**Background**

Builders of robotic mowers for orchards, verges and banks want to buy a carrier and add their own cutter, battery and navigation. We will sell them a bare, electric, rubber-tracked chassis from our catalogue, built to order. Wheeled carriers rut their customers' wet ground.

**Goals**

- Carry 1,500 kg bolted between the tracks. Of this, up to 200 kg may hang at the nose, and a 150 kg battery stands at the rear.
- Drive at 1.8 km/h or more on the level.
- Fully loaded, climb 18° without pause and 25° for short stretches, and hold on 25° with the power off.
- Turn on the spot fully loaded, on turf with a grip of 0.6.
- Press on level ground with no more than 50 kPa anywhere under the tracks, averaged over the lugs.
- Clear obstacles of 100 mm between the tracks.
- Stop when the radio link is lost, and by an emergency stop at least 600 mm above ground (ISO 13850).
- Let the owner tension and change a track with hand tools.

**Constraints**

- At most 1,300 mm wide, 2,100 mm long and 700 mm high, to pass gates and low branches.
- At most 460 kg without payload, for a 500 kg workshop hoist.
- Supply: the customer's 48 V battery, at a rated draw of 6.8 kW.
- Implements bolt on with M12, the battery tray with M10.
- Outdoor use in mud and wet grass, cleaned with a garden hose.
- 100 chassis a year.
- Build cost of no more than €13,000 each.

---

### What a loaded lawn asks of each track

The groups add up to about 410 kg without the ballast, so the loaded chassis weighs 1,910 kg × 9.81 = 18.7 kN. The track lies flat from the idler to the last road wheel, 1,005 mm. With the payload centred over the cross member, 375 mm behind the idler axle, I estimate the loaded centre of mass at 463 mm, 40 mm ahead of the middle of that run.

Torque per track, at the sprocket's 153 mm pitch radius and with 10 % rolling drag:

- Level: 143 N m.
- 18°: 442 + 136 = 578 N m.
- 25°: 605 + 130 = 735 N m.
- Pivot: 0.6 × 18.7 kN × 1,005 / (4 × 860) × 0.153 = 502, plus drag = 645 N m, or 665 with the idlers 40 mm forward.

The 18° bank sets the continuous rating. The pivot and the 25° bank, both slow and short, set the rating at half speed.

### Choices that shape the chassis

|Choice|Option|At the brief's limits|Result|
|---|---|---|---|
|Track width|230 mm|50 kPa at the front edge, no margin|rejected|
||280 mm|33 kPa mean, 41 at the front edge|chosen|
|Drive|In-line gearmotors across the chassis|two 322 mm motors need 644 mm before any gearbox; 440 lies between the drive plates|rejected|
||Motors lengthwise on worm reducers|fit side by side under the rack|chosen|
|Ratio|40:1|19 × 40 × 0.76 = 578 N m, short of the pivot|rejected|
||60:1|1.7 km/h, too slow|rejected|
||50:1|722 N m at the motor's rating, 2.1 km/h|chosen|
|Road wheels|Sprung bogies|more pivots and bearings to pay for, at walking pace|rejected|
||Rigid axles|the frame takes the twist|chosen|

The cost aim decides the last row. It also favours a plain screw tensioner over a grease cylinder with a spring.

### From motor to ground

|Link|Needs, per track|Gives|
|---|---|---|
|Motor, 3 kW|665 N m in a pivot; 735 on 25°, briefly|722 N m at its rating, more for short stretches; from rest 38 × 50 × 0.48 = 912, limited to 900|
|Worm reducer, size 110|578 on 18°; 665 in a pivot and 735 on 25°, at half speed|660 continuous, 750 at half speed|
|Reducer key|660 N m|82 MPa on its flank|
|Outer shaft bearing|10 kN track pull × 178/106 = 16.8 kN, about 17 with the torque arm's reaction|about 23 kN static|

The reducer hangs on the 42 mm end of the drive shaft, and a 200 mm torque arm stops it turning. Only two self-aligning flange bearings therefore hold the shaft. A 160 × 60 × 6 mm bridge ties their two plates together, so that both bearings move as one.

The sprocket is a 12 mm toothed plate with 16 gullets, held by twelve M10 screws, so a worn one is changed without touching the hub.

### Wheels that survive a skid turn

Eight pairs of 180 mm road wheels run outside the guide horns. With a side resting on two axles, one wheel of a pair takes 0.6 × 4,684 = 2,810 N sideways at 90 mm radius. With its own weight load that is 300 N m, or 113 MPa on the 30 mm axle seat, against a yield of 345 for bar this thick; fatigue at its 1 mm root fillet still needs a sum. A double-row angular contact bearing in each wheel takes the tilt. The carrier rollers share its bearing, seal and cap.

Each idler is two halves on one axle, carried by a slider inside the side beam. An M16 rod above the beam pushes it forward: 40 mm of take-up, 22 mm of release.

### A frame of sawn tube

The mass limit and the volume favour thin hollow sections, sawn and welded in one jig. The cross member, 70 × 50 × 4 mm, is the critical one. With the whole payload on the mount rails, 7,358 N × 230 mm over 10,700 mm³ at its bolt hole gives 158 MPa, against a yield of 355. The same load on its middle alone would reach 296 MPa, so the payload must rest on the rails. A gusset under each rail joint carries the nose's bending past this tube into the main rail.

A folded skid plate 121 mm above ground shields the reducers.

|Pieces|Material|Process|
|---|---|---|
|Beams, rails, ties|S355 hollow section|sawn, drilled, welded|
|Rack, stop post|S235 hollow section|sawn, drilled, welded|
|Drive plates, gussets, guide plates|S355 plate|laser cut; fits milled or drilled|
|Skid plate, controller guard|S355, 4 mm|laser cut, folded|
|Ballast|S235 square bar|sawn, drilled, tapped|
|Sliders|S355 hollow section|sawn, milled|
|Axles, hubs|S355|turned|
|Idler discs; rims|S355; S235|laser cut; rims rolled|
|Road wheels, rollers|cast iron|sand cast, turned|
|Drive shafts|42CrMo4|turned, keyways milled|
|Sprockets|C45|laser cut, induction hardened|
|Wheel caps|6061 aluminium|turned|
|Control box|5052 aluminium, EPDM foam gasket|laser cut, tray folded|

Sand casting suits 1,600 road wheels a year and asks for 3° of draft. Tracks, motors, reducers, bearings, seals and most electrics are bought.

### Power, cables and two ways to stop

The battery plugs into the top of the control box. A 200 A fuse and a 250 A contactor feed the controller, which draws 142 A at rating. The controller sits in the open air, because its 200 W would overheat a closed box.

The stop button and the radio each act twice: one path drops the contactor, the other cuts the controller's key input. Either closes the motors' spring brakes. All cables run more than 200 mm above the ground and cross no moving joint.

### Building it and changing a track

The frame is welded with a mandrel through the four drive plates, then coated. The controller and the wheels follow, then tensioners, flange bearings and gearmotors. The shaft goes in from outside, and then the torque bolt. The control box, wired on the bench, comes next. Hubs, sprockets, tracks and the outer idler halves follow, and the ballast is last.

To change a track, the owner jacks the chassis up, backs off two nuts, retracts the slider, removes the outer idler half and pulls the track off sideways.

### Check against the brief

|Target|Verdict|
|---|---|
|1,500 kg payload|to be tested by a proof load: 158 MPa in the cross member, standing; fatigue from driving, at its bolt hole and welds, has to be calculated too|
|200 kg nose, 150 kg rack|to be tested by a proof load: 136 MPa at the mount rails' roots, with 200 kg at the nose and 1,300 kg spread evenly from the mount bar to the rack's posts|
|1.8 km/h|met, 2.1|
|18° continuous|met, 578 of 660 N m|
|25° briefly|not shown on torque: 735 of 750 N m at half speed, or all 750 with the ballast on under a full payload, rests on an assumed 10 % drag. That must be measured on wet turf, and any more calls for a larger reducer; missed for a stop downhill. At rest the chassis tips with its loaded centre of mass at 990 mm, or at 960 with the ballast on, so a lower limit has to be worked out for a stop by the 16 N m brakes, with 200 kg at the nose. The same stop in reverse has to be worked out with only battery and ballast, which tip above a grip of 0.65|
|Hold on 25°|to be tested: 605 N m needed. A 10 N m brake alone would give 500; the 16 N m brakes give 16 × 50 = 800 alone, and about 1,180 with the worm's friction. The brake's highest torque within its tolerance has to be checked against the reducer's momentary 1,300, which leaves it 17.6 N m|
|Pivot at grip 0.6|met at half speed: 665 of 750 N m with the idlers fully forward, 679 with the ballast on too, which leaves room for a drag of 14 %|
|50 kPa|met, 41 at the front edge with the payload centred over the cross member, 45 with the ballast on; not shown with an implement. 200 kg on the nose bar, with the battery on its rack, also gives 45, but 50 is reached with the implement's centre about 560 mm ahead of the idler axle, so its furthest reach has to be worked out|
|100 mm clearance|met, 121 on firm ground and 121 − 18 = 103 where the 18 mm lugs sink in fully; a skid plate at 113 would miss it there by 5. The drives lie high enough to leave the plate 10 mm to bend in under the reducers|
|Radio loss|two channels; to be tested|
|Stop button at 600 mm|met, its head at 626 to 638 on firm ground and 608 to 620 where the lugs sink in fully; on a post as low as the rack it would start at 588 there|
|Tracks by hand tools|provided for; to be tested|
|1,300 × 2,100 × 700 mm|met, 1,140 × 1,890 × 638|
|460 kg|not shown: about 451 by my sum, 40 of it ballast, leaves 2 % for weld beads and tolerances; weigh the first|
|48 V, 6.8 kW|met, 2 × 71 A|
|M12 and M10 bolts|met, 13 and 11 mm holes|
|Mud and hose|sealed bearings, controller and control box; the motors' brakes and encoders sit behind open fan grilles, so their protection class must be specified; to be tested|
|€13,000|not costed; served by stock tube, rigid axles, worm reducers and the screw tensioner, but to be priced before release|

Trade-offs, some still open:

- With only the battery on its rack, the chassis would tip backward at about 23°. It is therefore delivered with a 40 kg steel bar in the nose bar's bolt holes, which only an implement at least as heavy and as far forward replaces. The centre of mass then lies (560 × 146 + 40 × 1,335) / 600 = 225 mm ahead of the last road wheel and 346 mm high: 225 / 346 = 0.65, or 33°. At a grip of 0.6 the tracks slip before it tips; 30 kg would only just do. For firmer ground the controller must limit a start to 1 m/s², which takes 0.58 on 25°; that setting isn't in the model yet.
- A payload of 1,500 kg without an implement at the nose keeps this ballast. At 1,950 kg every torque above grows by 2 %, and 25° takes all that the reducer allows, which stays open until the drag is known.
- Fully loaded, a pivot stalls above a grip of about 0.9, so there it must turn in an arc.
- The tensioner has no buffer spring, so a stone in the track loads the slide directly; rod and slider have yet to be checked for it.
- Standing on one diagonal strains the welds between the outriggers and side beams; their stress must be worked out under full load.
- Driven at peak torque against a post, the rear tie bends, so it needs a stronger section than 50 × 25 × 2 mm.

To the buyer: the model that follows has no height limit for the payload yet. We won't release it before that limit is set, the stop in reverse is worked out, the brakes' highest torque is checked and the other open points above are settled.

design.py (build123d, millimetres) builds the pieces and their assembly, and ends with product, the parts list, where each made piece names the folder of its shop programs. Its other words: bodies: what moves as one, the first standing still; joins: how the copies of a body hold; joints: a tree, each at 0 in the pose drawn; stops: copies that meet at the end of a range; couples: gears, screws, belts and cables; rolls: how it runs on the floor; cables: drawn only; order: each copy with the way it comes from, and how far; show: about six seconds of the product at work; along: threaded on before the wire is fixed; carries: the load of its use; yearly: how many are made in a year; spec: the ratings, loads, sizes and flows of such a product; drives: what moves each axis; tools: tool points with their payload. Part 1 of 3:

FILE: design.py
"""Electric rubber-tracked chassis for a robotic mower, rated for 1,500 kg. The front (mount, idlers) is at -x, the left side at -y."""

import math

from build123d import *


# ---------------------------------------------------------------- running gear
TRACK_Y = 430  # middle of each track
TRACK_W, TRACK_PITCH, TRACK_LINKS = 280, 60, 60
BELT_T, CORD_DEPTH, BELT_BEVEL = 22, 5, (20, 6)  # the cords lie 5 under the inner face
LUG_H, LUG_FOOT, LUG_TOP, LUG_LONG, LUG_SHORT, LUG_SLOPE, LUG_ROUND = 18, 24, 12, 252, 172, 8, 3
HORN_H, HORN_Y, HORN_FOOT, HORN_TOP = 35, 51, 26, 8
CORE_R, CORE_W = 17, 60  # rubber-covered core bars that the sprocket drives
WINDOW_W, DIMPLE, DIMPLE_Y, EDGE_GROOVE = 22, (20, 14, 2), 103, (8, 1.5)
WHEEL_SINK = 0.3  # the wheels press this far into the rubber
SAG_R = 3000  # the top run hangs in this curve ahead of the sprocket
LEFT_PHASE, RIGHT_PHASE = 4, 52  # first long lug behind the idler's top
RUN_Z = LUG_H + BELT_T  # face that the wheels roll on

IDLER_D, ROAD_D, CARRIER_D = 340, 180, 130
IDLER_Z, ROAD_Z = RUN_Z + IDLER_D / 2, RUN_Z + ROAD_D / 2
ROAD_FIRST, ROAD_STEP = 315, 230
ROAD_XS = [ROAD_FIRST + ROAD_STEP * k for k in range(4)]
CARRIER_X, CARRIER_Z = 635, RUN_Z + IDLER_D - CARRIER_D / 2
SPROCKET_X, SPROCKET_Z = 1283, 243
SPROCKET_TEETH, SPROCKET_D, SPROCKET_T, GULLET_R, GULLET_FLARE = 16, 330, 12, CORE_R, 30
SPROCKET_PITCH_R = SPROCKET_TEETH * TRACK_PITCH / (2 * math.pi)

# Wheels are drawn along z
LEAD_IN, SEAT_GRIP, SEAT_PLAY, SPIGOT_PLAY, WELD_PLAY = 1, 0.015, 0.01, 0.06, 0.3  # M7 seats for the turning outer rings
BEARING_6205, BEARING_6206 = (25, 52, 15, 33.6), (30, 62, 16, 40.4)  # bore, outside, width, inner ring
HUB_BEARING = (30, 55, 32, 40)  # two rows in O arrangement, which take the tilt of a skid turn
ROAD_SEAL, IDLER_SEAL = (35, 50, 7), (35, 55, 8)  # DIN 3760 lip seals
ROAD_FACE, CARRIER_FACE, IDLER_FACE = 100, 108, 115  # hub faces
SPIGOT_L, IDLER_SPACER_L, SPACER_COLLAR_L = 5, 24, 4
ROAD_SEAT, CARRIER_SEAT = (face - SPIGOT_L - HUB_BEARING[2] for face in (ROAD_FACE, CARRIER_FACE))  # shoulders of the bearings
IDLER_SEAT = IDLER_FACE - SPIGOT_L - 2 * BEARING_6206[2] - IDLER_SPACER_L
ROAD_BACK, CARRIER_BACK = (seat - ROAD_SEAL[2] - 2 * LEAD_IN for seat in (ROAD_SEAT, CARRIER_SEAT))
IDLER_BACK, SPACER_BORE, IDLER_SPACER_BORE = 44, BEARING_6206[0] + 0.5, 55  # bores of the inner and the outer spacer
RIM_IN, RIM_OUT, RIM_T, RIM_BEVEL = 68, 98, 9, 2.5
WEB_IN, WEB_OUT, CARRIER_WEB_OUT = 78, 87, 91
HUB_D, NECK_D = 82, 70
DRAFT, CAST_FILLET = 3, 3
SPOKE_WINDOW, WINDOW_TURN = (50, 73, 52, 6), -25  # radii, span, corner; turned from a cap screw
ROAD_CAP, IDLER_CAP = (80, 4, 50, 11, 44, 68), (108, 6, 74, 13, 54, 88)  # flange, its thickness, dome, its height, hollow, screw circle
CAP_HOLLOW_H, CAP_TAP_L = 9, 12
AXLE_D, AXLE_BODY, SEAT_ROOT = 36, 38, 1
AXLE_SHORT, AXLE_TAP_L, END_WASHER_T = 0.8, 22, 6  # an axle ends short of its bearing, so that the washer clamps
IDLER_DISC_T, IDLER_RIM_T, IDLER_RIM_SEAM = 6, 4, 0.5
IDLER_HUB = (76, 108, 15, 100)  # barrel, flange, flange's length, pilot in the disc

# ---------------------------------------------------------------- frame: width, height, wall of EN 10219 hollow sections
BEAM_TUBE, CROSS_TUBE, FRAME_TUBE, RAIL_TUBE, SADDLE_TUBE = (60, 140, 3), (70, 50, 4), (70, 50, 2.5), (50, 50, 3), (50, 50, 4)
RACK_TUBE, POST_TUBE, BRACE_TUBE = (50, 25, 2), (40, 40, 2), (30, 30, 2)
SHEET_T, GUARD_T, PLATE_T, INNER_PLATE_T, OUTER_PLATE_T = 3, 4, 8, 10, 20
VENT_D, DRAIN_D, DRAIN_X = 4, 10, 1040  # a vent in every closed tube and a drain in each side beam
BEAM_TOP, BEAM_FRONT, BEAM_REAR, TAIL_ANGLE = 235, 235, 1085, 20  # the tail is undercut for a track that a kerb pushes up
BEAM_Z, DECK_Z, DECK_TOP = BEAM_TOP - BEAM_TUBE[1] / 2, BEAM_TOP + FRAME_TUBE[1] / 2, BEAM_TOP + FRAME_TUBE[1]
CROSS_X, CROSS_HALF = 375, TRACK_Y + BEAM_TUBE[0] / 2 - SHEET_T
CROSS_FRONT, CROSS_REAR = CROSS_X - FRAME_TUBE[0] / 2, CROSS_X + FRAME_TUBE[0] / 2
MOUNT_FRONT, MOUNT_Y, NOSE_BAR_X, MOUNT_BAR_X = -380, 200, -342, -42
MOUNT_HALF = MOUNT_Y - FRAME_TUBE[0] / 2
MOUNT_HOLE_D, MOUNT_HOLE_XS, NOSE_HOLE_Y = 13, (-305, -145), 100  # for an implement's M12 bolts
BALLAST, BALLAST_TAP_L = (100, 510, 100), 25  # 40 kg, on top of the nose bar and flush with the mount rails' front
RAIL_Y, RAIL_REAR = 255, 1160
RAIL_IN, RAIL_OUT = RAIL_Y - RAIL_TUBE[0] / 2, RAIL_Y + RAIL_TUBE[0] / 2
OUTRIGGER_X, OUTRIGGER_END = 1000, TRACK_Y - SHEET_T
TIE_Z, TIE_HALF = BEAM_TOP - FRAME_TUBE[1] / 2, RAIL_Y
TIE_UNDER, TIE_REAR = TIE_Z - FRAME_TUBE[1] / 2, OUTRIGGER_X + FRAME_TUBE[0] / 2
REAR_TIE_FRONT, REAR_TIE_UNDER, REAR_TIE_HALF = 1460, 140, 282  # the rear tie is also the bumper
REAR_TIE_X, REAR_TIE_Z, REAR_TIE_TOP = REAR_TIE_FRONT + RACK_TUBE[0] / 2, REAR_TIE_UNDER + RACK_TUBE[1] / 2, REAR_TIE_UNDER + RACK_TUBE[1]
SKID_Z, SKID_HALF, SKID_ANGLE, SKID_DRAIN_D = 121, 160, 25, 40  # under the reducers, and over 100 high where the lugs sink in
GUARD_R, GUARD_LAP = 8, 35  # inner radius of the bends of skid and guard, and their lap under a tube
GUSSET, GUSSET_STEP = (55, 50, 8), 50  # foot, height, blunted tips; two to a rail
MOUNT_GUSSET, MOUNT_GUSSET_Y = (220, 480, 40, 5), RAIL_IN + RAIL_TUBE[2]  # front, rear, depth, blunted tips; under the cross member, in line with the walls of both rails
RACK_FRONT, RACK_REAR, RACK_TOP, RACK_MID_X = 760, 1360, 530, 1045
RACK_Z, RACK_UNDER = RACK_TOP - RACK_TUBE[1] / 2, RACK_TOP - RACK_TUBE[1]
RACK_SIDE_FRONT, RACK_SIDE_REAR = RACK_FRONT + RACK_TUBE[0], RACK_REAR - RACK_TUBE[0]
RACK_HOLE_D, RACK_HOLE_Y, RACK_HOLE_X = 11, 95, 1190  # for M10 bolts
POST_XS, POST_Y = (RACK_FRONT + POST_TUBE[0] / 2, 1020), RAIL_OUT - POST_TUBE[0] / 2
BRACE_ANGLE, BRACE_Z = 35, 305
BRACE_L = (RACK_UNDER - BRACE_Z) / math.sin(math.radians(BRACE_ANGLE))
CARRIER_POST_L = 110
STRAP, STRAP_XS = (40, PLATE_T, 110), (CARRIER_X, 890)
STRIP, STRIP_X, STRIP_Z = (120, 18, 4), 305, 218
VENTS = {"rail": CARRIER_X, "outrigger": RAIL_OUT + 40, "tie": 185, "rack post": DECK_TOP + 60, "carrier post": BEAM_TOP + 20, "brace": 70, "stop post": REAR_TIE_TOP + 12}  # along each tube

# ---------------------------------------------------------------- tensioner
SLIDER_TUBE, SLIDER_W, SLIDER_H = (40, 60, 5), 39, 59  # skimmed on all four sides, and greased
SLIDER_Z, SLIDER_FRONT, SLIDER_REAR = 182, 205, 520  # inside the beam, 4 clear of its axle and 7 of its walls
TAKE_UP, LET_OFF = 40, BEAM_FRONT - PLATE_T - SLIDER_FRONT
WINDOW_PLAY, WINDOW_R, GUIDE_PLAY = 0.2, 8, 0.5  # on each side of the slider: in the guide plate's milled window, and at its tail
GUIDE_X, GUIDE_PIN_D, GUIDE_STUD, GUIDE_FIT = 465, 16, (20, 10), 0.2  # two pins and two studs guide the tail
GUIDE_PIN_ZS = [SLIDER_Z + a * (SLIDER_H / 2 + GUIDE_PLAY + GUIDE_PIN_D / 2) for a in (-1, 1)]
STOP_X, STOP_D, SLOT_W = 400, 12, 15  # a pin through the beam runs in the slider's slots
SLOT_FRONT, SLOT_REAR = STOP_X - LET_OFF - 1, STOP_X + TAKE_UP - (SLOT_W - STOP_D) / 2
LEVER_W, LEVER_T, LEVER_FOOT, LEVER_TOP = 50, 25, 148, 330
CHEEK_EYE_D, CHEEK_TAPER, CHEEK_T = 62, 2.5, 10
SADDLE_FRONT = 240
ROD_Z, ROD_L, LUG_X, LUG_T, LUG_W, LUG_HOLE_D = 310, 300, 298, 20, 40, 19  # the rod floats in the lug, so that the slider's play can't bend it

# ---------------------------------------------------------------- drive: y counts from the middle of the chassis
DRIVE_Y, WORM_OFFSET, REDUCER_RATIO = 104, 110, 50
INNER_PLATE_Y, OUTER_PLATE_Y = RAIL_IN - INNER_PLATE_T, TRACK_Y - BEAM_TUBE[0] / 2 - OUTER_PLATE_T
PLATE_SIDE, SHAFT_HOLE_D = 146, 92  # of both drive plates, round the bearing
PLATE_WINDOWS = ((1155, 213, 80, 34), (1415, SPROCKET_Z, 80, 96))  # x, z, length, height
ARM_FRONT, ARM_ZS = 995, (152, 228)  # the outer plate's arm lies 55 above the guide horns
BRIDGE_H, BRIDGE_T, BRIDGE_LAP = 60, 6, 10  # joins the two plates behind the bearings, and laps the outer one's edge
BRIDGE_SEAT = (6, 74, 104)  # rise, top and foot of its seat on that edge, which keeps its seams off the bearings
BRIDGE_X, BRIDGE_L = SPROCKET_X + PLATE_SIDE / 2 + BRIDGE_SEAT[0], OUTER_PLATE_Y + BRIDGE_LAP - RAIL_IN
UCF_SIDE, UCF_BOLTS, UCF_FLANGE_T, UCF_BOSS, UCF_RING = 143, 111, 18, (108, 40), (62.5, 3, 54.6)  # UCF210 flange bearing
SHAFT_D, SHAFT_END_D, COLLAR_D, SHAFT_PLAY, HUB_GRIP, SHAFT_ROOT = 50, 42, 58, 0.02, 0.04, 1.5  # the hub goes warm onto an r6 seat
HOLLOW_SHAFT_L = 155
HOLLOW_START, SHAFT_STEP = DRIVE_Y - HOLLOW_SHAFT_L / 2, DRIVE_Y + HOLLOW_SHAFT_L / 2
CIRCLIP, CIRCLIP_GROOVE_W, SHAFT_START = (39.5, 48.5, 1.75), 1.85, HOLLOW_START - 6  # DIN 471 42: groove, outside, thickness
COLLAR_START, COLLAR_END, HUB_END = OUTER_PLATE_Y - UCF_RING[1], 405, 490
SHAFT_END, SHAFT_TAP_L = HUB_END - 1, 32
HUB_KEY, REDUCER_KEY, MOTOR_KEY = (14, 9, 80, 5.5), (12, 8, 140, 5), (8, 7, 40, 4)  # DIN 6885 A: width, height, length, depth in the shaft
HUB_KEY_Y, KEY_PLAY, KEY_GRIP = (COLLAR_END + SHAFT_END) / 2, 0.3, 0.03  # a key is tight in its shaft (P9) and clear under the hub
HUB_KEY_TURNS = (0, 180)  # at rated torque the two hub keys bear 76 MPa, and the reducer's key 82
DRIVE_HUB_D, DRIVE_FLANGE_D, DRIVE_FLANGE_T, SPROCKET_BOLT_D, SPROCKET_BOLTS, SHAFT_WASHER_D = 76, 148, 12, 124, 12, 64
SPROCKET_IN = TRACK_Y - SPROCKET_T / 2
FLANGE_IN, HUB_COLLAR_D = SPROCKET_IN - DRIVE_FLANGE_T, 84

# Size 110 worm reducer with an IEC 90 B5 input. It hangs on the drive shaft, and a torque arm in a rubber bush keeps it from turning
CASE_R, CASE_TOP, CASE_W, CASE_BOSS, INPUT_X = 108, 152, 100, (190, 144), 135
WORM_D, WORM_WHEEL_D, WORM_JOURNAL_D, OUTPUT_JOURNAL_D = 38, 182, 35, 65
WORM_BEARING, OUTPUT_BEARING = (WORM_JOURNAL_D, 62, 14), (OUTPUT_JOURNAL_D, 100, 18)
WORM_BEARING_XS, OUTPUT_BEARING_Y, BREATHER_X = (-100, 80), 42, 45
COVER_D, COVER_H, COVER_SEAT, COVER_GRIP = 96, 19, 4, 0.2
TORQUE_ARM_L, TORQUE_ARM_T, TORQUE_ARM_TURN, TORQUE_BOLT_D, TORQUE_TAP_L = 200, 6, 190, 165, 18
TORQUE_EYE, TORQUE_SLEEVE_D = (56, 48, 30), 30  # outside, bore, length
TORQUE_ARM_Y = DRIVE_Y + CASE_BOSS[1] / 2
TORQUE_SLEEVE_L = INNER_PLATE_Y - TORQUE_ARM_Y

# Frame 90 motor, IEC B5 flange
MOTOR_X, MOTOR_Z = SPROCKET_X - INPUT_X, SPROCKET_Z + WORM_OFFSET
B5_D, B5_BOLT_D, B5_SPIGOT, B5_T, MOTOR_SHAFT = 200, 165, (130, 3.5), 12, (24, 50)
MOTOR_L, COWL_L, BARREL_L, BARREL_D, FIN_D, FINS = 322, 120, 215, 146, 172, 30
COWL_FACE_D, COWL_TAPER, COWL_T, COWL_BEAD, GRILLE = 136, 26, 1.5, (122, 2.5), (9, 12, 54)
COWL_SCREW_X, COWL_SCREW_TURNS = -208, (60, 180, 300)
TERMINAL_BOX, TERMINAL_X, TERMINAL_FOOT, TERMINAL_LID, LID_RIM = (116, 166, 24), -128, 77, 18, 11
ELBOW_X, ELBOW_Y, ELBOW_D, ELBOW_DROP = -20, 100, 28, 20  # the cable outlet hangs between the motors, close to its own box
STATOR, STATOR_X, MOTOR_BEARING_XS = (130, 80, 120), -172, (-25, -212)
BRAKE_X, ENCODER_X, FAN_X = -252, -274, -304

# ---------------------------------------------------------------- motor controller, in the open air on a guard beside the left rail
CONTROLLER, CONTROLLER_X, CONTROLLER_HOLES, SOCKET_L = (240, 90, 100), 620, (200, 20), 14  # length, height, depth with its fins
GUARD_Z, GUARD_WEB_L, GUARD_WEB_TOP, GUARD_W, GUARD_ANGLE = TIE_UNDER - GUARD_T, 260, 255, 92, 35
GUARD_EDGE = -RAIL_IN + 2 * GUARD_T + GUARD_R
CONTROLLER_Y, CONTROLLER_Z, CONTROLLER_HOLE_Z = GUARD_T - RAIL_IN, TIE_UNDER + GUARD_R + CONTROLLER[1] / 2, 217
CONTROLLER_SCREWS = [(CONTROLLER_X + a * CONTROLLER_HOLES[0] / 2, CONTROLLER_HOLE_Z + b * CONTROLLER_HOLES[1] / 2) for a in (-1, 1) for b in (-1, 1)]
CABLE_Z = 246  # ahead of the front tie no cable hangs below the cross member
SOCKETS = {"right": (-210, CABLE_Z, 26), "left": (-180, CABLE_Z, 26), "plus": (-156, CABLE_Z, 16), "minus": (-136, CABLE_Z, 16), "signal": (-140, 272, 14)}  # y, z, diameter

# ---------------------------------------------------------------- control box, upright behind the reducers with its lid to the rear
# Its own x runs across the chassis, its y upward and its z rearward from the floor
BOX_X, BOX_Z = 1410, 254
TRAY_L, TRAY_W, TRAY_H, TRAY_T, TRAY_LIP, TRAY_EAR = 350, 120, 70, 2, 24, 63
GASKET_T, GASKET_GAP, SPACER_D, SCREW_OUT = 3, 2, 10, 15  # closed-cell EPDM, squeezed by a third down to the spacers
LID_SCREWS = [(x, y * (TRAY_W / 2 + SCREW_OUT)) for x in (-150, -50, 50, 150) for y in (-1, 1)] + [(x * (TRAY_L / 2 + SCREW_OUT), 0) for x in (-1, 1)]
PLATE_REAR, EAR_SCREW_STEP, EAR_SLOT_L, EAR_TAP_L = BOX_X + TRAY_H - TRAY_T, 70, 10, 12
EAR_SCREWS = [(a * (INNER_PLATE_Y + INNER_PLATE_T / 2), b * EAR_SCREW_STEP / 2) for a in (-1, 1) for b in (-1, 1)]
GLAND_20, GLAND_PLAY = (20, 24, 12, 24), 0.5  # thread, flats, bore, height
GLAND_THREAD_L, GLAND_SEAL_T, GLAND_SEAL_GAP = 11, 1.5, 1.2
UPPER_ROW, LOWER_ROW, STUD_Z, STUD_L = 22, -29, 42, 14  # all six M8 studs stand in one plane, facing the lid
INLET_X, STUD_STEP, BAR_STEP, BUS_BAR, STUD_HOLE_D = 95, 36, 40, (20, 3), 8.4
LUG_STUD_X, BAR_STUD_X = INLET_X - STUD_STEP / 2, INLET_X + STUD_STEP / 2
FUSE_AT, CONTACTOR_AT = (BAR_STUD_X + BAR_STEP, (UPPER_ROW + LOWER_ROW) / 2), (INLET_X, LOWER_ROW)
CONTACTOR, FUSE_HOLDER, UNIT_HOLES, CABLE_LUG = (58, 48), (76, 32), 28, (17, 42, 20, 12.5)  # a lug's palm, reach, barrel length and diameter
UNIT_SCREWS = [(CONTACTOR_AT[0] + a * UNIT_HOLES / 2, CONTACTOR_AT[1]) for a in (-1, 1)] + [(FUSE_AT[0], FUSE_AT[1] + a * UNIT_HOLES / 2) for a in (-1, 1)]
FLOOR_GLANDS = {"minus": (0, UPPER_ROW), "plus": (0, LOWER_ROW), "signal": (-26, FUSE_AT[1])}
WALL_Z, RADIO_X, IMPLEMENT_X = TRAY_H / 2, -140, -85
INLET_WINDOW, INLET_FLANGE, INLET_HOLES, INLET_GROOVE = (66, 30), (104, 50, 10), 90, 4.5
BOARD, BOARD_X, BOARD_HOLES, STANDOFF_L = (90, 70, 1.6), -112, (81, 61), 8
BOARD_PLUGS = {"stop": (-36, 0), "radio": (-22, 28), "implement": (22, 28), "controller": (38, 0), "supply": (24, -28), "contactor": (-18, -28)}
BOARD_SCREWS = [(BOARD_X + a * BOARD_HOLES[0] / 2, b * BOARD_HOLES[1] / 2) for a in (-1, 1) for b in (-1, 1)]

# ---------------------------------------------------------------- stop button, over 600 high (ISO 13850) on a post at the left rear corner
STOP_POST_X, STOP_POST_Y, STOP_POST_TOP, GROMMET_HOLE_D = REAR_TIE_FRONT + BRACE_TUBE[1] / 2, -260, RACK_TOP + 20, 12  # the case stays ahead of the bumper's face
STOP_CASE, STOP_HOLES, BUTTON_H = (68, 55), 50, 30
STOP_SCREWS = [(a * STOP_HOLES / 2, a * STOP_HOLES / 2) for a in (-1, 1)]
STOP_CASE_Z = STOP_POST_TOP + SHEET_T

# ---------------------------------------------------------------- standard fasteners
CLEARANCE = {3: 3.2, 5: 5.5, 6: 6.6, 10: 11, 14: 15.5, 16: 17.5}
PITCH = {3: 0.5, 5: 0.8, 6: 1, 8: 1.25, 10: 1.5, 14: 2, 16: 2}
HEX_HEAD = {8: (13, 5.3), 10: (16, 6.4), 12: (18, 7.5), 14: (21, 8.8), 16: (24, 10)}  # flats, height
SOCKET_HEAD = {10: (16, 10, 8)}  # diameter, height, key
BUTTON_HEAD = {3: (5.7, 1.65, 2), 5: (9.5, 2.75, 3), 6: (10.5, 3.3, 4)}
NUT_H, THIN_NUT_H = {8: 6.8, 14: 12.8, 16: 14.8}, 8
CLINCH = (11, 4, 8.7)  # M6: body, its height, shank
STANDOFF_D, STANDOFF_TAP_L, PIN_GRIP = 4.2, 6, 0.04
WEDGE_WASHER, BONDED_SEAL, BONDED_LIP = (17, 25.4, 3.4), (7.4, 10, 1), (5.7, 7.4, 1.3)  # bore, outside, thickness; a lip is squeezed down to its steel ring

LOW = (Align.CENTER, Align.CENTER, Align.MIN)
HIGH = (Align.CENTER, Align.CENTER, Align.MAX)


def tan(degrees):
    return math.tan(math.radians(degrees))


def polar(r, degrees):
    return r * math.cos(math.radians(degrees)), r * math.sin(math.radians(degrees))


def circles(part, d, z):
    """The round edges of that diameter at that height."""
    return [e for e in part.edges().filter_by(GeomType.CIRCLE) if abs(2 * e.radius - d) < 1e-3 and abs(e.arc_center.Z - z) < 1e-3 and math.hypot(e.arc_center.X, e.arc_center.Y) < 1e-3]


def corners(sketch, *points):
    return [v for v in sketch.vertices() if any(math.dist((v.X, v.Y), p) < 1e-3 for p in points)]


def corner_r(section):
    return 2 * section[2]


def tube_section(section):
    """A hollow section across x."""
    w, h, wall = section
    with BuildSketch(Plane.YZ) as sketch:
        RectangleRounded(w, h, corner_r(section))
        RectangleRounded(w - 2 * wall, h - 2 * wall, corner_r(section) - wall, mode=Mode.SUBTRACT)
    return sketch.sketch


def drilled_tube(section, start, end, holes=(), d=0, vent=None):
    """A tube along x, with upright holes through both walls and a vent in its underside."""
    with BuildPart() as tube:
        extrude(tube_section(section).moved(Pos(start, 0, 0)), end - start)
        if holes:
            with Locations(*[(x, 0) for x in holes]):
                Hole(d / 2)
        if vent is not None:
            with Locations((vent, 0)):
                Cylinder(VENT_D / 2, section[1], align=HIGH, mode=Mode.SUBTRACT)
    return tube.part


def tube_cap(section):
    with BuildPart() as cap:
        with BuildSketch():
            RectangleRounded(section[0], section[1], corner_r(section))
        extrude(amount=SHEET_T)
    return cap.part


# ================================================================ frame
def beam_holes():
    """x, z and diameter of the holes through both walls."""
    return [(x, ROAD_Z, AXLE_D) for x in ROAD_XS] + [(GUIDE_X, z, GUIDE_PIN_D) for z in GUIDE_PIN_ZS] + [(GUIDE_X, SLIDER_Z, GUIDE_STUD[0]), (STOP_X, SLIDER_Z, STOP_D)]


def make_side_beam():
    """x as in the chassis, about the middle of its section."""
    with BuildPart() as beam:
        extrude(tube_section(BEAM_TUBE).moved(Pos(BEAM_FRONT, 0, 0)), BEAM_REAR - BEAM_FRONT + BEAM_TUBE[1])
        split(bisect_by=Plane(origin=(BEAM_REAR, 0, 0), z_dir=(-1, 0, tan(TAIL_ANGLE))))
        with BuildSketch(Plane.XZ):
            for x, z, d in beam_holes():
                with Locations((x, z - BEAM_Z)):
                    Circle(d / 2)
        extrude(amount=BEAM_TUBE[0], both=True, mode=Mode.SUBTRACT)
        with Locations((DRAIN_X, 0)):
            Cylinder(DRAIN_D / 2, BEAM_TUBE[1], align=HIGH, mode=Mode.SUBTRACT)
    return beam.part


def make_guide_plate(stock=0):
    """Closes the beam's front, and is welded on over a gauge bar. Its window guides the slider and takes the idler's tilt; stock stays in it for milling."""
    play = WINDOW_PLAY - stock
    with BuildPart() as plate:
        with BuildSketch():
            RectangleRounded(BEAM_TUBE[0] + 6, BEAM_TUBE[1] + 6, PLATE_T)
            with Locations((0, SLIDER_Z - BEAM_Z)):
                RectangleRounded(SLIDER_W + 2 * play, SLIDER_H + 2 * play, WINDOW_R - stock, mode=Mode.SUBTRACT)
        extrude(amount=PLATE_T)
    return plate.part


def make_guide_pin():
    """One lies over and one under the slider's tail; welded into both walls of the beam."""
    with BuildPart() as pin:
        Cylinder((GUIDE_PIN_D - GUIDE_FIT) / 2, BEAM_TUBE[0])
        chamfer(pin.edges().filter_by(GeomType.CIRCLE), LEAD_IN)
    return pin.part


def make_guide_stud():
    """Set against a gauge bar in the slider's place, and plug welded into the beam's wall."""
    with BuildPart() as stud:
        Cylinder((GUIDE_STUD[0] - GUIDE_FIT) / 2, GUIDE_STUD[1], align=LOW)
    return stud.part


def make_beam_cap():
    return tube_cap((BEAM_TUBE[0], round(BEAM_TUBE[1] / math.cos(math.radians(TAIL_ANGLE))), BEAM_TUBE[2]))


def make_beam_strip():
    """Stiffens the beam's walls under the saddle."""
    with BuildPart() as strip:
        with BuildSketch():
            RectangleRounded(*STRIP[:2], 2)
        extrude(amount=STRIP[2])
    return strip.part


def make_beam_strap():
    with BuildPart() as strap:
        with BuildSketch():
            RectangleRounded(STRAP[0], STRAP[2], 2)
        extrude(amount=STRAP[1])
    return strap.part


def make_cross_member():
    return drilled_tube(CROSS_TUBE, -CROSS_HALF, CROSS_HALF, [0], MOUNT_HOLE_D)


def make_mount_rail():
    return drilled_tube(FRAME_TUBE, MOUNT_FRONT, CROSS_FRONT, MOUNT_HOLE_XS, MOUNT_HOLE_D)


def make_nose_bar():
    return drilled_tube(FRAME_TUBE, -MOUNT_HALF, MOUNT_HALF, [-NOSE_HOLE_Y, NOSE_HOLE_Y], MOUNT_HOLE_D)


def make_mount_bar():
    return drilled_tube(FRAME_TUBE, -MOUNT_HALF, MOUNT_HALF, [0], MOUNT_HOLE_D)


def make_nose_ballast():
    """Keeps the nose down while only the battery is on; an implement takes its place."""
    with BuildPart() as ballast:
        Box(*BALLAST, align=(Align.MIN, Align.CENTER, Align.MIN))
        with Locations(*[(NOSE_BAR_X - MOUNT_FRONT, a * NOSE_HOLE_Y) for a in (-1, 1)]):
            Cylinder(12 / 2, BALLAST_TAP_L, align=LOW, mode=Mode.SUBTRACT)  # M12
    return ballast.part


def make_main_rail():
    return drilled_tube(RAIL_TUBE, CROSS_REAR, RAIL_REAR, vent=VENTS["rail"])


def make_outrigger():
    return drilled_tube(FRAME_TUBE, RAIL_OUT, OUTRIGGER_END, vent=VENTS["outrigger"])


def make_front_tie():
    return drilled_tube(FRAME_TUBE, -TIE_HALF, TIE_HALF, vent=VENTS["tie"])


def make_rear_tie():
    return drilled_tube(RACK_TUBE, -REAR_TIE_HALF, REAR_TIE_HALF, vent=VENTS["tie"])


def make_gusset():
    """Takes the outrigger's thrust from the rail's top into the front tie."""
    foot, height, tip = GUSSET
    with BuildPart() as gusset:
        with BuildSketch():
            Polygon((0, 0), (foot, 0), (foot, tip), (tip, height), (0, height), align=None)
        extrude(amount=PLATE_T)
    return gusset.part


def make_mount_gusset():
    """x as in the chassis. Passes under the cross member, and takes the mount rail's bending straight into the main rail."""
    front, rear, depth, tip = MOUNT_GUSSET
    with BuildPart() as gusset:
        with BuildSketch() as outline:
            Polygon((front, 0), (front, -tip), (CROSS_FRONT, -depth), (CROSS_REAR, -depth), (rear, -tip), (rear, 0), align=None)
            fillet(outline.vertices().group_by(Axis.Y)[0], depth)
        extrude(amount=PLATE_T)
    return gusset.part


def make_frame_cap():
    return tube_cap(CROSS_TUBE)


def make_rail_cap():
    return tube_cap(RAIL_TUBE)


def make_rack_end_bar():
    return drilled_tube(RACK_TUBE, SHEET_T - RAIL_OUT, RAIL_OUT - SHEET_T, [-RACK_HOLE_Y, RACK_HOLE_Y], RACK_HOLE_D)


def make_rack_middle_bar():
    return drilled_tube(RACK_TUBE, -RAIL_IN, RAIL_IN, [-RACK_HOLE_Y, RACK_HOLE_Y], RACK_HOLE_D)


def make_rack_side():
    return drilled_tube(RACK_TUBE, RACK_SIDE_FRONT, RACK_SIDE_REAR, [RACK_HOLE_X], RACK_HOLE_D)


def make_rack_cap():
    return tube_cap(RACK_TUBE)


def make_rack_post():
    return drilled_tube(POST_TUBE, DECK_TOP, RACK_UNDER, vent=VENTS["rack post"])


def make_rack_brace():
    """Cut upright at the post and level under the rack."""
    with BuildPart() as brace:
        extrude(tube_section(BRACE_TUBE).moved(Pos(-BRACE_TUBE[1], 0, 0)), BRACE_L + 2 * BRACE_TUBE[1])
        split(bisect_by=Plane(origin=(0, 0, 0), z_dir=(1, 0, -tan(BRACE_ANGLE))))
        split(bisect_by=Plane(origin=(BRACE_L, 0, 0), z_dir=(-1, 0, -tan(90 - BRACE_ANGLE))))
        with Locations((VENTS["brace"], 0)):
            Cylinder(VENT_D / 2, BRACE_TUBE[1], align=HIGH, mode=Mode.SUBTRACT)
    return brace.part


def make_carrier_post():
    with BuildPart() as post:
        add(drilled_tube(RAIL_TUBE, BEAM_TOP, BEAM_TOP + CARRIER_POST_L, vent=VENTS["carrier post"]))
        with BuildSketch(Plane.XZ):
            with Locations((CARRIER_Z, 0)):
                Circle(AXLE_D / 2)
        extrude(amount=RAIL_TUBE[0], both=True, mode=Mode.SUBTRACT)
    return post.part


def make_saddle():
    """Takes the tension rod's thrust into the beam and the cross member."""
    return drilled_tube(SADDLE_TUBE, SADDLE_FRONT, CROSS_FRONT)


def make_tension_lug():
    with BuildPart() as lug:
        with BuildSketch():
            Circle(LUG_W / 2)
            Rectangle(LUG_W, ROD_Z - DECK_TOP, align=(Align.CENTER, Align.MAX))
            Circle(LUG_HOLE_D / 2, mode=Mode.SUBTRACT)
        extrude(amount=LUG_T)
    return lug.part


def bearing_holes():
    return [(a * UCF_BOLTS / 2, b * UCF_BOLTS / 2) for a in (-1, 1) for b in (-1, 1)]


def about_shaft(*points):
    return [(x - SPROCKET_X, z - SPROCKET_Z) for x, z in points]


def ear_holes():
    """In the inner drive plate's rear edge."""
    return [(PLATE_REAR - SPROCKET_X, BOX_Z + a * EAR_SCREW_STEP / 2 - SPROCKET_Z, INNER_PLATE_T / 2) for a in (-1, 1)]


def make_inner_drive_plate():
    """About the drive shaft. It runs from the front tie to the bumper, and carries a flange bearing, the torque arm's sleeve and the control box."""
    low, high, neck = SPROCKET_Z - PLATE_SIDE / 2, SPROCKET_Z + PLATE_SIDE / 2, SPROCKET_X - PLATE_SIDE / 2
    rail, foot = DECK_TOP - corner_r(RAIL_TUBE), REAR_TIE_UNDER + 2
    seats = about_shaft((REAR_TIE_FRONT, foot), (REAR_TIE_FRONT, REAR_TIE_TOP), (PLATE_REAR, REAR_TIE_TOP))
    rounded = about_shaft((PLATE_REAR, high), (neck, high), (neck - 40, rail), (TIE_REAR, rail), (TIE_REAR, TIE_UNDER), (TIE_REAR + 35, low), (REAR_TIE_FRONT - 50, low), (REAR_TIE_FRONT - 15, foot))
    with BuildPart() as plate:
        with BuildSketch() as outline:
            Polygon(*seats, *rounded, align=None)
            fillet(corners(outline.sketch, *rounded), 8)
            for x, z, length, height in PLATE_WINDOWS:
                with Locations(*about_shaft((x, z))):
                    RectangleRounded(length, height, 15, mode=Mode.SUBTRACT)
        extrude(amount=INNER_PLATE_T)
        Hole(SHAFT_HOLE_D / 2)
        with Locations(*bearing_holes()):
            Hole(CLEARANCE[14] / 2)
        with Locations(polar(TORQUE_ARM_L, TORQUE_ARM_TURN)):
            Hole(CLEARANCE[16] / 2)
        with Locations(*[Plane(origin=at, z_dir=(1, 0, 0)) for at in ear_holes()]):
            Hole(5 / 2, EAR_TAP_L)  # M5
    return plate.part


def make_outer_drive_plate():
    """An arm from the beam's tail to the bearing beside the sprocket."""
    half, (low, high), (rise, top, foot) = PLATE_SIDE / 2, ARM_ZS, BRIDGE_SEAT
    seat = [(half, -foot / 2), (half + rise, -top / 2), (half + rise, top / 2), (half, foot / 2)]
    with BuildPart() as plate:
        with BuildSketch() as outline:
            Polygon(*about_shaft((ARM_FRONT, high), (ARM_FRONT, low + 20), (ARM_FRONT + 55, low), (BEAM_REAR + 25, low)), (-half, -half), (half, -half), *seat, (half, half), (-half, half), (-half, 25), (-half - 30, high - SPROCKET_Z), align=None)
            fillet(outline.vertices(), 12)
        extrude(amount=OUTER_PLATE_T)
        Hole(SHAFT_HOLE_D / 2)
        with Locations(*bearing_holes()):
            Hole(CLEARANCE[14] / 2)
    return plate.part


def make_drive_bridge():
    """Boxes a side's two drive plates, so that their bearings move as one and the shaft stays square under torque."""
    with BuildPart() as bridge:
        with BuildSketch():
            Rectangle(BRIDGE_L, BRIDGE_H)
        extrude(amount=BRIDGE_T)
    return bridge.part


def ramp(x, z, rise, angle):
    """The corner of an underside at the other end of a ramp from x, z."""
    return x + abs(rise) / tan(angle), z + rise


def skid_line():
    """The skid's underside: a lap under the front tie, a ramp, the sole, a ramp and a lap under the rear tie."""
    front, rear = (TIE_REAR, GUARD_Z), (REAR_TIE_FRONT, REAR_TIE_UNDER - GUARD_T)
    return [(front[0] - GUARD_LAP, front[1]), front, ramp(*front, SKID_Z - front[1], SKID_ANGLE), ramp(*rear, SKID_Z - rear[1], -SKID_ANGLE), rear, (rear[0] + GUARD_LAP, rear[1])]


def guard_line():
    """The guard's underside: a lap under the cross member, a ramp, and a floor that ends under the front tie."""
    front = (CROSS_REAR, BEAM_TOP - GUARD_T)
    return [(front[0] - GUARD_LAP, front[1]), front, ramp(*front, GUARD_Z - front[1], GUARD_ANGLE), (OUTRIGGER_X - 10, GUARD_Z)]


def bend_angles(line):
    """At each corner of a line; positive where it turns up."""
    slopes = [math.degrees(math.atan2(b[1] - a[1], b[0] - a[0])) for a, b in zip(line, line[1:])]
    return [after - before for before, after in zip(slopes, slopes[1:])]


def folded_section(line, plane):
    """A plate of the guards' thickness above that underside, which begins and ends level."""
    angles = bend_angles(line)
    slopes = [0, *[sum(angles[:k + 1]) for k in range(len(angles))], 0]
    top = [(x - GUARD_T * tan((before + after) / 2), z + GUARD_T) for (x, z), before, after in zip(line, [0, *slopes], slopes)]
    with BuildSketch(plane) as section:
        Polygon(*line, *reversed(top), align=None)
        for under, over, angle in zip(line[1:], top[1:], angles):
            fillet(corners(section.sketch_local, under), GUARD_R + GUARD_T * (angle > 0))
            fillet(corners(section.sketch_local, over), GUARD_R + GUARD_T * (angle < 0))
    return section.sketch


def make_skid_plate():
    """x and z as in the chassis. It lifts the chassis over what would strike the reducers or their cables."""
    with BuildPart() as skid:
        extrude(folded_section(skid_line(), Plane.XZ), SKID_HALF, both=True)
        with Locations(*[(SPROCKET_X, a * DRIVE_Y, SKID_Z) for a in (-1, 1)]):
            Hole(SKID_DRAIN_D / 2)
    return skid.part


def make_controller_guard():
    """As it lies in the chassis. Its web is welded to the left rail and carries the controller."""
    heel, toe = (-RAIL_IN, GUARD_Z), (CONTROLLER_Y, TIE_UNDER)
    with BuildPart() as guard:
        extrude(folded_section(guard_line(), Plane.XZ.offset(-GUARD_EDGE)), GUARD_W, dir=(0, 1, 0))
        with BuildSketch(Plane.YZ.offset(CONTROLLER_X)) as web:
            Polygon(heel, (GUARD_EDGE, GUARD_Z), (GUARD_EDGE, TIE_UNDER), toe, (CONTROLLER_Y, GUARD_WEB_TOP), (-RAIL_IN, GUARD_WEB_TOP), align=None)
            fillet(corners(web.sketch_local, heel), GUARD_R + GUARD_T)
            fillet(corners(web.sketch_local, toe), GUARD_R)
        extrude(amount=GUARD_WEB_L / 2, both=True)
        with Locations(*[Plane(origin=(x, CONTROLLER_Y, z), z_dir=(0, 1, 0)) for x, z in CONTROLLER_SCREWS]):
            Hole(CLEARANCE[5] / 2, GUARD_T)
    return guard.part


def make_stop_post():
    """The stop button's cable runs up inside it."""
    with BuildPart() as post:
        add(drilled_tube(BRACE_TUBE, REAR_TIE_TOP, STOP_POST_TOP, vent=VENTS["stop post"]))
        with Locations((BOX_Z, 0)):
            Cylinder(GROMMET_HOLE_D / 2, BRACE_TUBE[1], align=LOW, mode=Mode.SUBTRACT)
    return post.part


def make_stop_plate():
    with BuildPart() as plate:
        with BuildSketch():
            RectangleRounded(STOP_CASE[0], STOP_CASE[0], 8)
        extrude(amount=SHEET_T)
        Hole(GROMMET_HOLE_D / 2)
        with Locations(*STOP_SCREWS):
            Hole(CLEARANCE[5] / 2)
    return plate.part


# ================================================================ tensioner
def make_slider():
    with BuildPart() as slider:
        add(drilled_tube(SLIDER_TUBE, SLIDER_FRONT, SLIDER_REAR))
        Box(2 * SLIDER_REAR, SLIDER_W, SLIDER_H, mode=Mode.INTERSECT)
        with BuildSketch(Plane.XZ):
            with Locations(((SLOT_FRONT + SLOT_REAR) / 2, 0)):
                SlotCenterToCenter(SLOT_REAR - SLOT_FRONT, SLOT_W)  # its rear end limits the take-up
        extrude(amount=SLIDER_W, both=True, mode=Mode.SUBTRACT)
    return slider.part


def make_tension_lever():
    """About the tension rod. It closes the slider's front and carries the cheeks."""
    with BuildPart() as lever:
        with BuildSketch():
            with Locations((0, (LEVER_TOP + LEVER_FOOT) / 2 - ROD_Z)):
                Rectangle(LEVER_W, LEVER_TOP - LEVER_FOOT)
        extrude(amount=LEVER_T)
        Hole(16 / 2)  # M16
    return lever.part


def make_idler_cheek():
    x, y = polar(CHEEK_EYE_D / 2, 90 + CHEEK_TAPER)
    end = SLIDER_FRONT - 6
    half = y + (end - x) * tan(CHEEK_TAPER)
    with BuildPart() as cheek:
        with BuildSketch() as outline:
            Circle(CHEEK_EYE_D / 2)
            Polygon((x, y), (x, -y), (end, -half), (end, half), align=None)
            fillet(outline.vertices().group_by(Axis.X)[-1], 4)
            Circle(AXLE_D / 2, mode=Mode.SUBTRACT)
        extrude(amount=CHEEK_T)
    return cheek.part


# ================================================================ wheels
def axle(hole_d, body, shoulder_d, seat, seat_d, face):
    """A fixed axle with a wheel at each end: welded body, seal land, bearing seat, M10 for the end washer."""
    end = face - SPIGOT_L - AXLE_SHORT
    with BuildPart() as part:
        Cylinder((hole_d - WELD_PLAY) / 2, body, align=LOW)
        Cylinder(shoulder_d / 2, seat, align=LOW)
        Cylinder((seat_d - SEAT_PLAY) / 2, end, align=LOW)
        chamfer(circles(part.part, seat_d - SEAT_PLAY, end), LEAD_IN)
        chamfer(circles(part.part, shoulder_d, seat), LEAD_IN / 2)
        fillet(circles(part.part, seat_d - SEAT_PLAY, seat), SEAT_ROOT)
        with Locations((0, 0, body)):
            Cone((hole_d - WELD_PLAY) / 2, shoulder_d / 2, (hole_d - WELD_PLAY - shoulder_d) / 2, align=LOW)
        with Locations((0, 0, end)):
            Hole(10 / 2, AXLE_TAP_L)
        mirror(about=Plane.XY)
    return part.part


def make_road_axle():
    return axle(AXLE_D, AXLE_BODY, ROAD_SEAL[0], ROAD_SEAT, HUB_BEARING[0], ROAD_FACE)


def make_carrier_axle():
    return axle(AXLE_D, AXLE_BODY, ROAD_SEAL[0], CARRIER_SEAT, HUB_BEARING[0], CARRIER_FACE)


def make_idler_axle():
    return axle(AXLE_D, AXLE_BODY + 2, IDLER_SEAL[0], IDLER_SEAT, BEARING_6206[0], IDLER_FACE)


def cap_screws(cap):
    return [polar(cap[5] / 2, a) for a in (0, 120, 240)]


def wheel_section(d, web_out, face, back, neck_d, stock=0):
    """Half the section of a cast wheel, drafted from the back of its web. stock lies on the faces that are turned."""
    lean, tread, rim = tan(DRAFT), d / 2 + stock, d / 2 - RIM_T
    crown = lean * bool(stock)
    roots = [(neck_d / 2 + lean * (WEB_IN - back), WEB_IN), (rim - lean * (WEB_IN - RIM_IN), WEB_IN), (rim - lean * (RIM_OUT - web_out), web_out), (HUB_D / 2 + lean * (face - web_out), web_out)]
    with BuildSketch(Plane.XZ) as section:
        Polygon((0, back - stock), (neck_d / 2 - lean * stock, back - stock), *roots[:2], (rim, RIM_IN), (tread, RIM_IN), (tread + crown * (WEB_IN - RIM_IN), WEB_IN), (tread - crown * (RIM_OUT + RIM_IN - 2 * WEB_IN), RIM_OUT),
                (rim, RIM_OUT), *roots[2:], (HUB_D / 2 - lean * stock, face + stock), (0, face + stock), align=None)
        fillet(corners(section.sketch_local, *roots), CAST_FILLET)
        fillet(corners(section.sketch_local, (rim, RIM_IN), (rim, RIM_OUT)), CAST_FILLET - 1)
    return section.sketch


def spoke_windows():
    """The three cast windows in a road wheel's web."""
    r0, r1, span, corner = SPOKE_WINDOW
    with BuildPart() as windows:
        for turn in (0, 120, 240):
            for z in (WEB_IN - 1, WEB_OUT + 1):
                grow, half = tan(DRAFT) * (z - WEB_IN), span / 2
                with BuildSketch(Plane.XY.offset(z).rotated((0, 0, turn + WINDOW_TURN))) as window:
                    Circle(r1 + grow)
                    Circle(r0 - grow, mode=Mode.SUBTRACT)
                    with Locations((-grow / math.sin(math.radians(half)), 0)):
                        Polygon((0, 0), polar(2 * r1, -half), polar(2 * r1, half), align=None, mode=Mode.INTERSECT)
                    fillet(window.vertices(), corner + grow)
            loft(ruled=True)
    return windows.part


def bearing_bore(bearing, seal_d, back, seat, face):
    """What is bored out of a hub in one setting: the seal's seat, a shoulder and the bearings' seat."""
    seal, bore = seal_d / 2, (bearing[1] - SEAT_GRIP) / 2
    with BuildPart() as room:
        with BuildSketch(Plane.XZ):
            Polygon((0, back), (seal + LEAD_IN / 2, back), (seal, back + LEAD_IN / 2), (seal, seat), (bore, seat), (bore, face - LEAD_IN / 2), (bore + LEAD_IN / 2, face), (0, face), align=None)
        revolve(axis=Axis.Z)
    return room.part


def make_road_wheel():
    with BuildPart() as wheel:
        revolve(wheel_section(ROAD_D, WEB_OUT, ROAD_FACE, ROAD_BACK, NECK_D), Axis.Z)
        chamfer(circles(wheel.part, ROAD_D, RIM_IN) + circles(wheel.part, ROAD_D, RIM_OUT), RIM_BEVEL)
        add(spoke_windows(), mode=Mode.SUBTRACT)
        add(bearing_bore(HUB_BEARING, ROAD_SEAL[1], ROAD_BACK, ROAD_SEAT, ROAD_FACE), mode=Mode.SUBTRACT)
        with Locations(*[(x, y, ROAD_FACE) for x, y in cap_screws(ROAD_CAP)]):
            Hole(6 / 2, CAP_TAP_L)  # M6
    return wheel.part


def make_carrier_roller():
    """Its hub is set further out than a road wheel's, so that the guide horns pass behind it."""
    with BuildPart() as roller:
        revolve(wheel_section(CARRIER_D, CARRIER_WEB_OUT, CARRIER_FACE, CARRIER_BACK, NECK_D), Axis.Z)
        chamfer(circles(roller.part, CARRIER_D, RIM_IN) + circles(roller.part, CARRIER_D, RIM_OUT), RIM_BEVEL)
        add(bearing_bore(HUB_BEARING, ROAD_SEAL[1], CARRIER_BACK, CARRIER_SEAT, CARRIER_FACE), mode=Mode.SUBTRACT)
        with Locations(*[(x, y, CARRIER_FACE) for x, y in cap_screws(ROAD_CAP)]):
            Hole(6 / 2, CAP_TAP_L)  # M6
    return roller.part


def hub_cap(cap, bearing):
    """Stands on the hub's face at z = 0; its spigot holds the outer ring."""
    flange_d, flange_t, dome_d, dome_h, hollow_d, _ = cap
    spigot_d = bearing[1] - SPIGOT_PLAY
    with BuildPart() as part:
        Cylinder(flange_d / 2, flange_t, align=LOW)
        Cylinder(dome_d / 2, dome_h, align=LOW)
        Cylinder(spigot_d / 2, SPIGOT_L, align=HIGH)
        with Locations((0, 0, -SPIGOT_L)):
            Cylinder(hollow_d / 2, SPIGOT_L + CAP_HOLLOW_H, align=LOW, mode=Mode.SUBTRACT)
        fillet(circles(part.part, dome_d, dome_h), 3)
        chamfer(circles(part.part, flange_d, flange_t) + circles(part.part, spigot_d, -SPIGOT_L), LEAD_IN / 2)
        with Locations(*cap_screws(cap)):
            Hole(CLEARANCE[6] / 2)
    return part.part


def make_wheel_cap():
    return hub_cap(ROAD_CAP, HUB_BEARING)


def make_idler_cap():
    return hub_cap(IDLER_CAP, BEARING_6206)


def ring(bore, outside, length, bevel=0):
    with BuildPart() as part:
        Cylinder(outside / 2, length, align=LOW)
        Hole(bore / 2)
        if bevel:
            chamfer(circles(part.part, outside, length) + circles(part.part, bore, length), bevel)
    return part.part


def make_idler_inner_spacer():
    """Its collar centres it in the outer spacer until the axle is in."""
    body_d, collar_d = BEARING_6206[0] + 8, IDLER_SPACER_BORE - 0.6
    with BuildPart() as spacer:
        Cylinder(body_d / 2, IDLER_SPACER_L, align=LOW)
        with Locations((0, 0, IDLER_SPACER_L / 2)):
            Cylinder(collar_d / 2, SPACER_COLLAR_L)
        Hole(SPACER_BORE / 2)
        chamfer([e for d in (SPACER_BORE, body_d) for z in (0, IDLER_SPACER_L) for e in circles(spacer.part, d, z)], LEAD_IN / 2)
    return spacer.part


def make_idler_outer_spacer():
    return ring(IDLER_SPACER_BORE, BEARING_6206[1] - 0.3, IDLER_SPACER_L, LEAD_IN / 2)


def make_wheel_washer():
    return ring(CLEARANCE[10], HUB_BEARING[0] + 9, END_WASHER_T)


def make_idler_washer():
    return ring(CLEARANCE[10], BEARING_6206[0] + 9, END_WASHER_T)


def make_idler_disc():
    return ring(IDLER_HUB[3], IDLER_D, IDLER_DISC_T)


def make_idler_rim():
    """A rolled strip, welded shut and to the back of the disc."""
    with BuildPart() as rim:
        with BuildSketch():
            Circle(IDLER_D / 2)
            Circle(IDLER_D / 2 - IDLER_RIM_T, mode=Mode.SUBTRACT)
            Rectangle(IDLER_D, IDLER_RIM_SEAM, align=(Align.MIN, Align.CENTER), mode=Mode.SUBTRACT)
        extrude(amount=IDLER_FACE - IDLER_DISC_T - RIM_IN)
    return rim.part

def make_idler_hub():
    barrel_d, flange_d, flange_l, pilot_d = IDLER_HUB
    under_disc = IDLER_FACE - IDLER_DISC_T
    with BuildPart() as hub:
        with Locations((0, 0, IDLER_BACK)):
            Cylinder(barrel_d / 2, under_disc - IDLER_BACK, align=LOW)
        with Locations((0, 0, under_disc)):
            Cylinder(flange_d / 2, flange_l, align=HIGH)
            Cylinder((pilot_d - WELD_PLAY) / 2, IDLER_DISC_T, align=LOW)
        chamfer(circles(hub.part, barrel_d, IDLER_BACK) + circles(hub.part, flange_d, under_disc - flange_l), LEAD_IN)
        chamfer(circles(hub.part, pilot_d - WELD_PLAY, IDLER_FACE), LEAD_IN / 2)
        add(bearing_bore(BEARING_6206, IDLER_SEAL[1], IDLER_BACK, IDLER_SEAT, IDLER_FACE), mode=Mode.SUBTRACT)
        with Locations(*[(x, y, IDLER_FACE) for x, y in cap_screws(IDLER_CAP)]):
            Hole(6 / 2, CAP_TAP_L)  # M6
    return hub.part


# ================================================================ drive
def shaft_keys():
    """Diameter of the seat, key, its middle and its turn."""
    return [(SHAFT_END_D, REDUCER_KEY, DRIVE_Y, 0)] + [(SHAFT_D, HUB_KEY, HUB_KEY_Y, turn) for turn in HUB_KEY_TURNS]


def make_drive_shaft():
    """Along z, which counts from the middle of the chassis. The reducer sits between its shoulder and a circlip."""
    end_d, seat_d, hub_d = SHAFT_END_D - SHAFT_PLAY, SHAFT_D - SHAFT_PLAY, SHAFT_D + HUB_GRIP
    with BuildPart() as shaft:
        for d, start, end in ((end_d, SHAFT_START, SHAFT_STEP), (seat_d, SHAFT_STEP, COLLAR_START), (COLLAR_D, COLLAR_START, COLLAR_END), (hub_d, COLLAR_END, SHAFT_END)):
            with Locations((0, 0, start)):
                Cylinder(d / 2, end - start, align=LOW)
        fillet(circles(shaft.part, end_d, SHAFT_STEP), SHAFT_ROOT)
        fillet(circles(shaft.part, seat_d, COLLAR_START) + circles(shaft.part, hub_d, COLLAR_END), SEAT_ROOT)
        chamfer(circles(shaft.part, end_d, SHAFT_START) + circles(shaft.part, seat_d, SHAFT_STEP) + circles(shaft.part, hub_d, SHAFT_END), LEAD_IN)
        with BuildSketch(Plane.XY.offset(HOLLOW_START)):
            Circle(SHAFT_END_D / 2)
            Circle(CIRCLIP[0] / 2, mode=Mode.SUBTRACT)
        extrude(amount=-CIRCLIP_GROOVE_W, mode=Mode.SUBTRACT)
        for d, key, at, turn in shaft_keys():
            with BuildSketch(Plane.YZ.rotated((0, 0, turn)).offset(d / 2 - key[3])):
                with Locations((0, at)):
                    SlotOverall(key[2], key[0] - KEY_GRIP, rotation=90)
            extrude(amount=key[1], mode=Mode.SUBTRACT)
        with Locations((0, 0, SHAFT_END)):
            Hole(16 / 2, SHAFT_TAP_L)  # M16
    return shaft.part


def keyway_top(d, key):
    return d / 2 - key[3] + key[1] + KEY_PLAY


def keyed_bore(d, key):
    with BuildSketch() as bore:
        Circle(d / 2)
        Rectangle(keyway_top(d, key), key[0], align=(Align.MIN, Align.CENTER))
    return bore.sketch


def sprocket_bolts():
    return [polar(SPROCKET_BOLT_D / 2, a) for a in range(0, 360, 360 // SPROCKET_BOLTS)]


def make_sprocket_hub():
    """Its pilot centres the flange, which is welded against the collar, and the sprocket."""
    boss_d = DRIVE_HUB_D - WELD_PLAY
    with BuildPart() as hub:
        with Locations((0, 0, COLLAR_END)):
            Cylinder(boss_d / 2, HUB_END - COLLAR_END, align=LOW)
            Cylinder(HUB_COLLAR_D / 2, FLANGE_IN - COLLAR_END, align=LOW)
        with Locations((0, 0, HUB_END)):
            Hole(SHAFT_D / 2)
        chamfer([e for d in (boss_d, HUB_COLLAR_D, SHAFT_D) for z in (COLLAR_END, HUB_END) for e in circles(hub.part, d, z)], LEAD_IN)
        for turn in HUB_KEY_TURNS:
            extrude(keyed_bore(SHAFT_D, HUB_KEY).rotate(Axis.Z, turn), HUB_END, mode=Mode.SUBTRACT)
    return hub.part


def make_hub_flange():
    with BuildPart() as flange:
        add(ring(DRIVE_HUB_D, DRIVE_FLANGE_D, DRIVE_FLANGE_T))
        with Locations(*sprocket_bolts()):
            Hole(10 / 2)  # M10
    return flange.part


def make_sprocket():
    """Each round gullet takes one core bar of the track; the teeth stand in its windows."""
    reach = SPROCKET_D / 2 - SPROCKET_PITCH_R + 10
    flank = lambda x: GULLET_R / math.cos(math.radians(GULLET_FLARE)) + x * tan(GULLET_FLARE)
    foot = -GULLET_R * math.sin(math.radians(GULLET_FLARE))
    with BuildPart() as sprocket:
        with BuildSketch() as outline:
            Circle(SPROCKET_D / 2)
            with PolarLocations(SPROCKET_PITCH_R, SPROCKET_TEETH):
                Circle(GULLET_R, mode=Mode.SUBTRACT)
                Polygon((foot, -flank(foot)), (reach, -flank(reach)), (reach, flank(reach)), (foot, flank(foot)), align=None, mode=Mode.SUBTRACT)
            fillet([v for v in outline.vertices() if math.hypot(v.X, v.Y) > SPROCKET_D / 2 - 0.01], 3)
        extrude(amount=SPROCKET_T)
        Hole(DRIVE_HUB_D / 2)
        with Locations(*sprocket_bolts()):
            Hole(CLEARANCE[10] / 2)
    return sprocket.part


def make_shaft_washer():
    return ring(CLEARANCE[16], SHAFT_WASHER_D, PLATE_T)


# ================================================================ control box
def make_box_lid():
    with BuildPart() as lid:
        with BuildSketch():
            RectangleRounded(TRAY_L + 2 * TRAY_LIP, TRAY_W + 2 * TRAY_LIP, 10)
        extrude(amount=SHEET_T)
        with Locations(*LID_SCREWS):
            Hole(CLEARANCE[6] / 2)
    return lid.part


def make_box_gasket():
    with BuildPart() as gasket:
        with BuildSketch():
            RectangleRounded(TRAY_L + 2 * TRAY_LIP, TRAY_W + 2 * TRAY_LIP, 10)
            RectangleRounded(TRAY_L, TRAY_W, 4, mode=Mode.SUBTRACT)
            with Locations(*LID_SCREWS):
                Circle(SPACER_D / 2, mode=Mode.SUBTRACT)
        extrude(amount=GASKET_T)
    return gasket.part


def hat_section(width, lip, plane):
    """The tray's floor, two walls and their lips; the bends have an inner radius of one thickness."""
    a, t = width / 2, TRAY_T
    with BuildSketch(plane) as section:
        Polygon((0, 0), (a, 0), (a, TRAY_H - t), (a + lip, TRAY_H - t), (a + lip, TRAY_H), (a - t, TRAY_H), (a - t, t), (0, t), align=None)
        fillet(corners(section.sketch_local, (a, 0), (a - t, TRAY_H)), 2 * t)
        fillet(corners(section.sketch_local, (a - t, t), (a, TRAY_H - t)), t)
        mirror(about=Plane.YZ)
    return section.sketch


def top_openings(plane):
    """In the tray's upper wall, about its middle: for the battery inlet, the receiver and the implement socket."""
    with BuildSketch(plane) as openings:
        with Locations((INLET_X, 0)):
            RectangleRounded(*INLET_WINDOW, 4)
            with GridLocations(INLET_HOLES, 0, 2, 1):
                Circle(CLEARANCE[5] / 2)
        with Locations((RADIO_X, 0), (IMPLEMENT_X, 0)):
            Circle((GLAND_20[0] + GLAND_PLAY) / 2)
    return openings.sketch
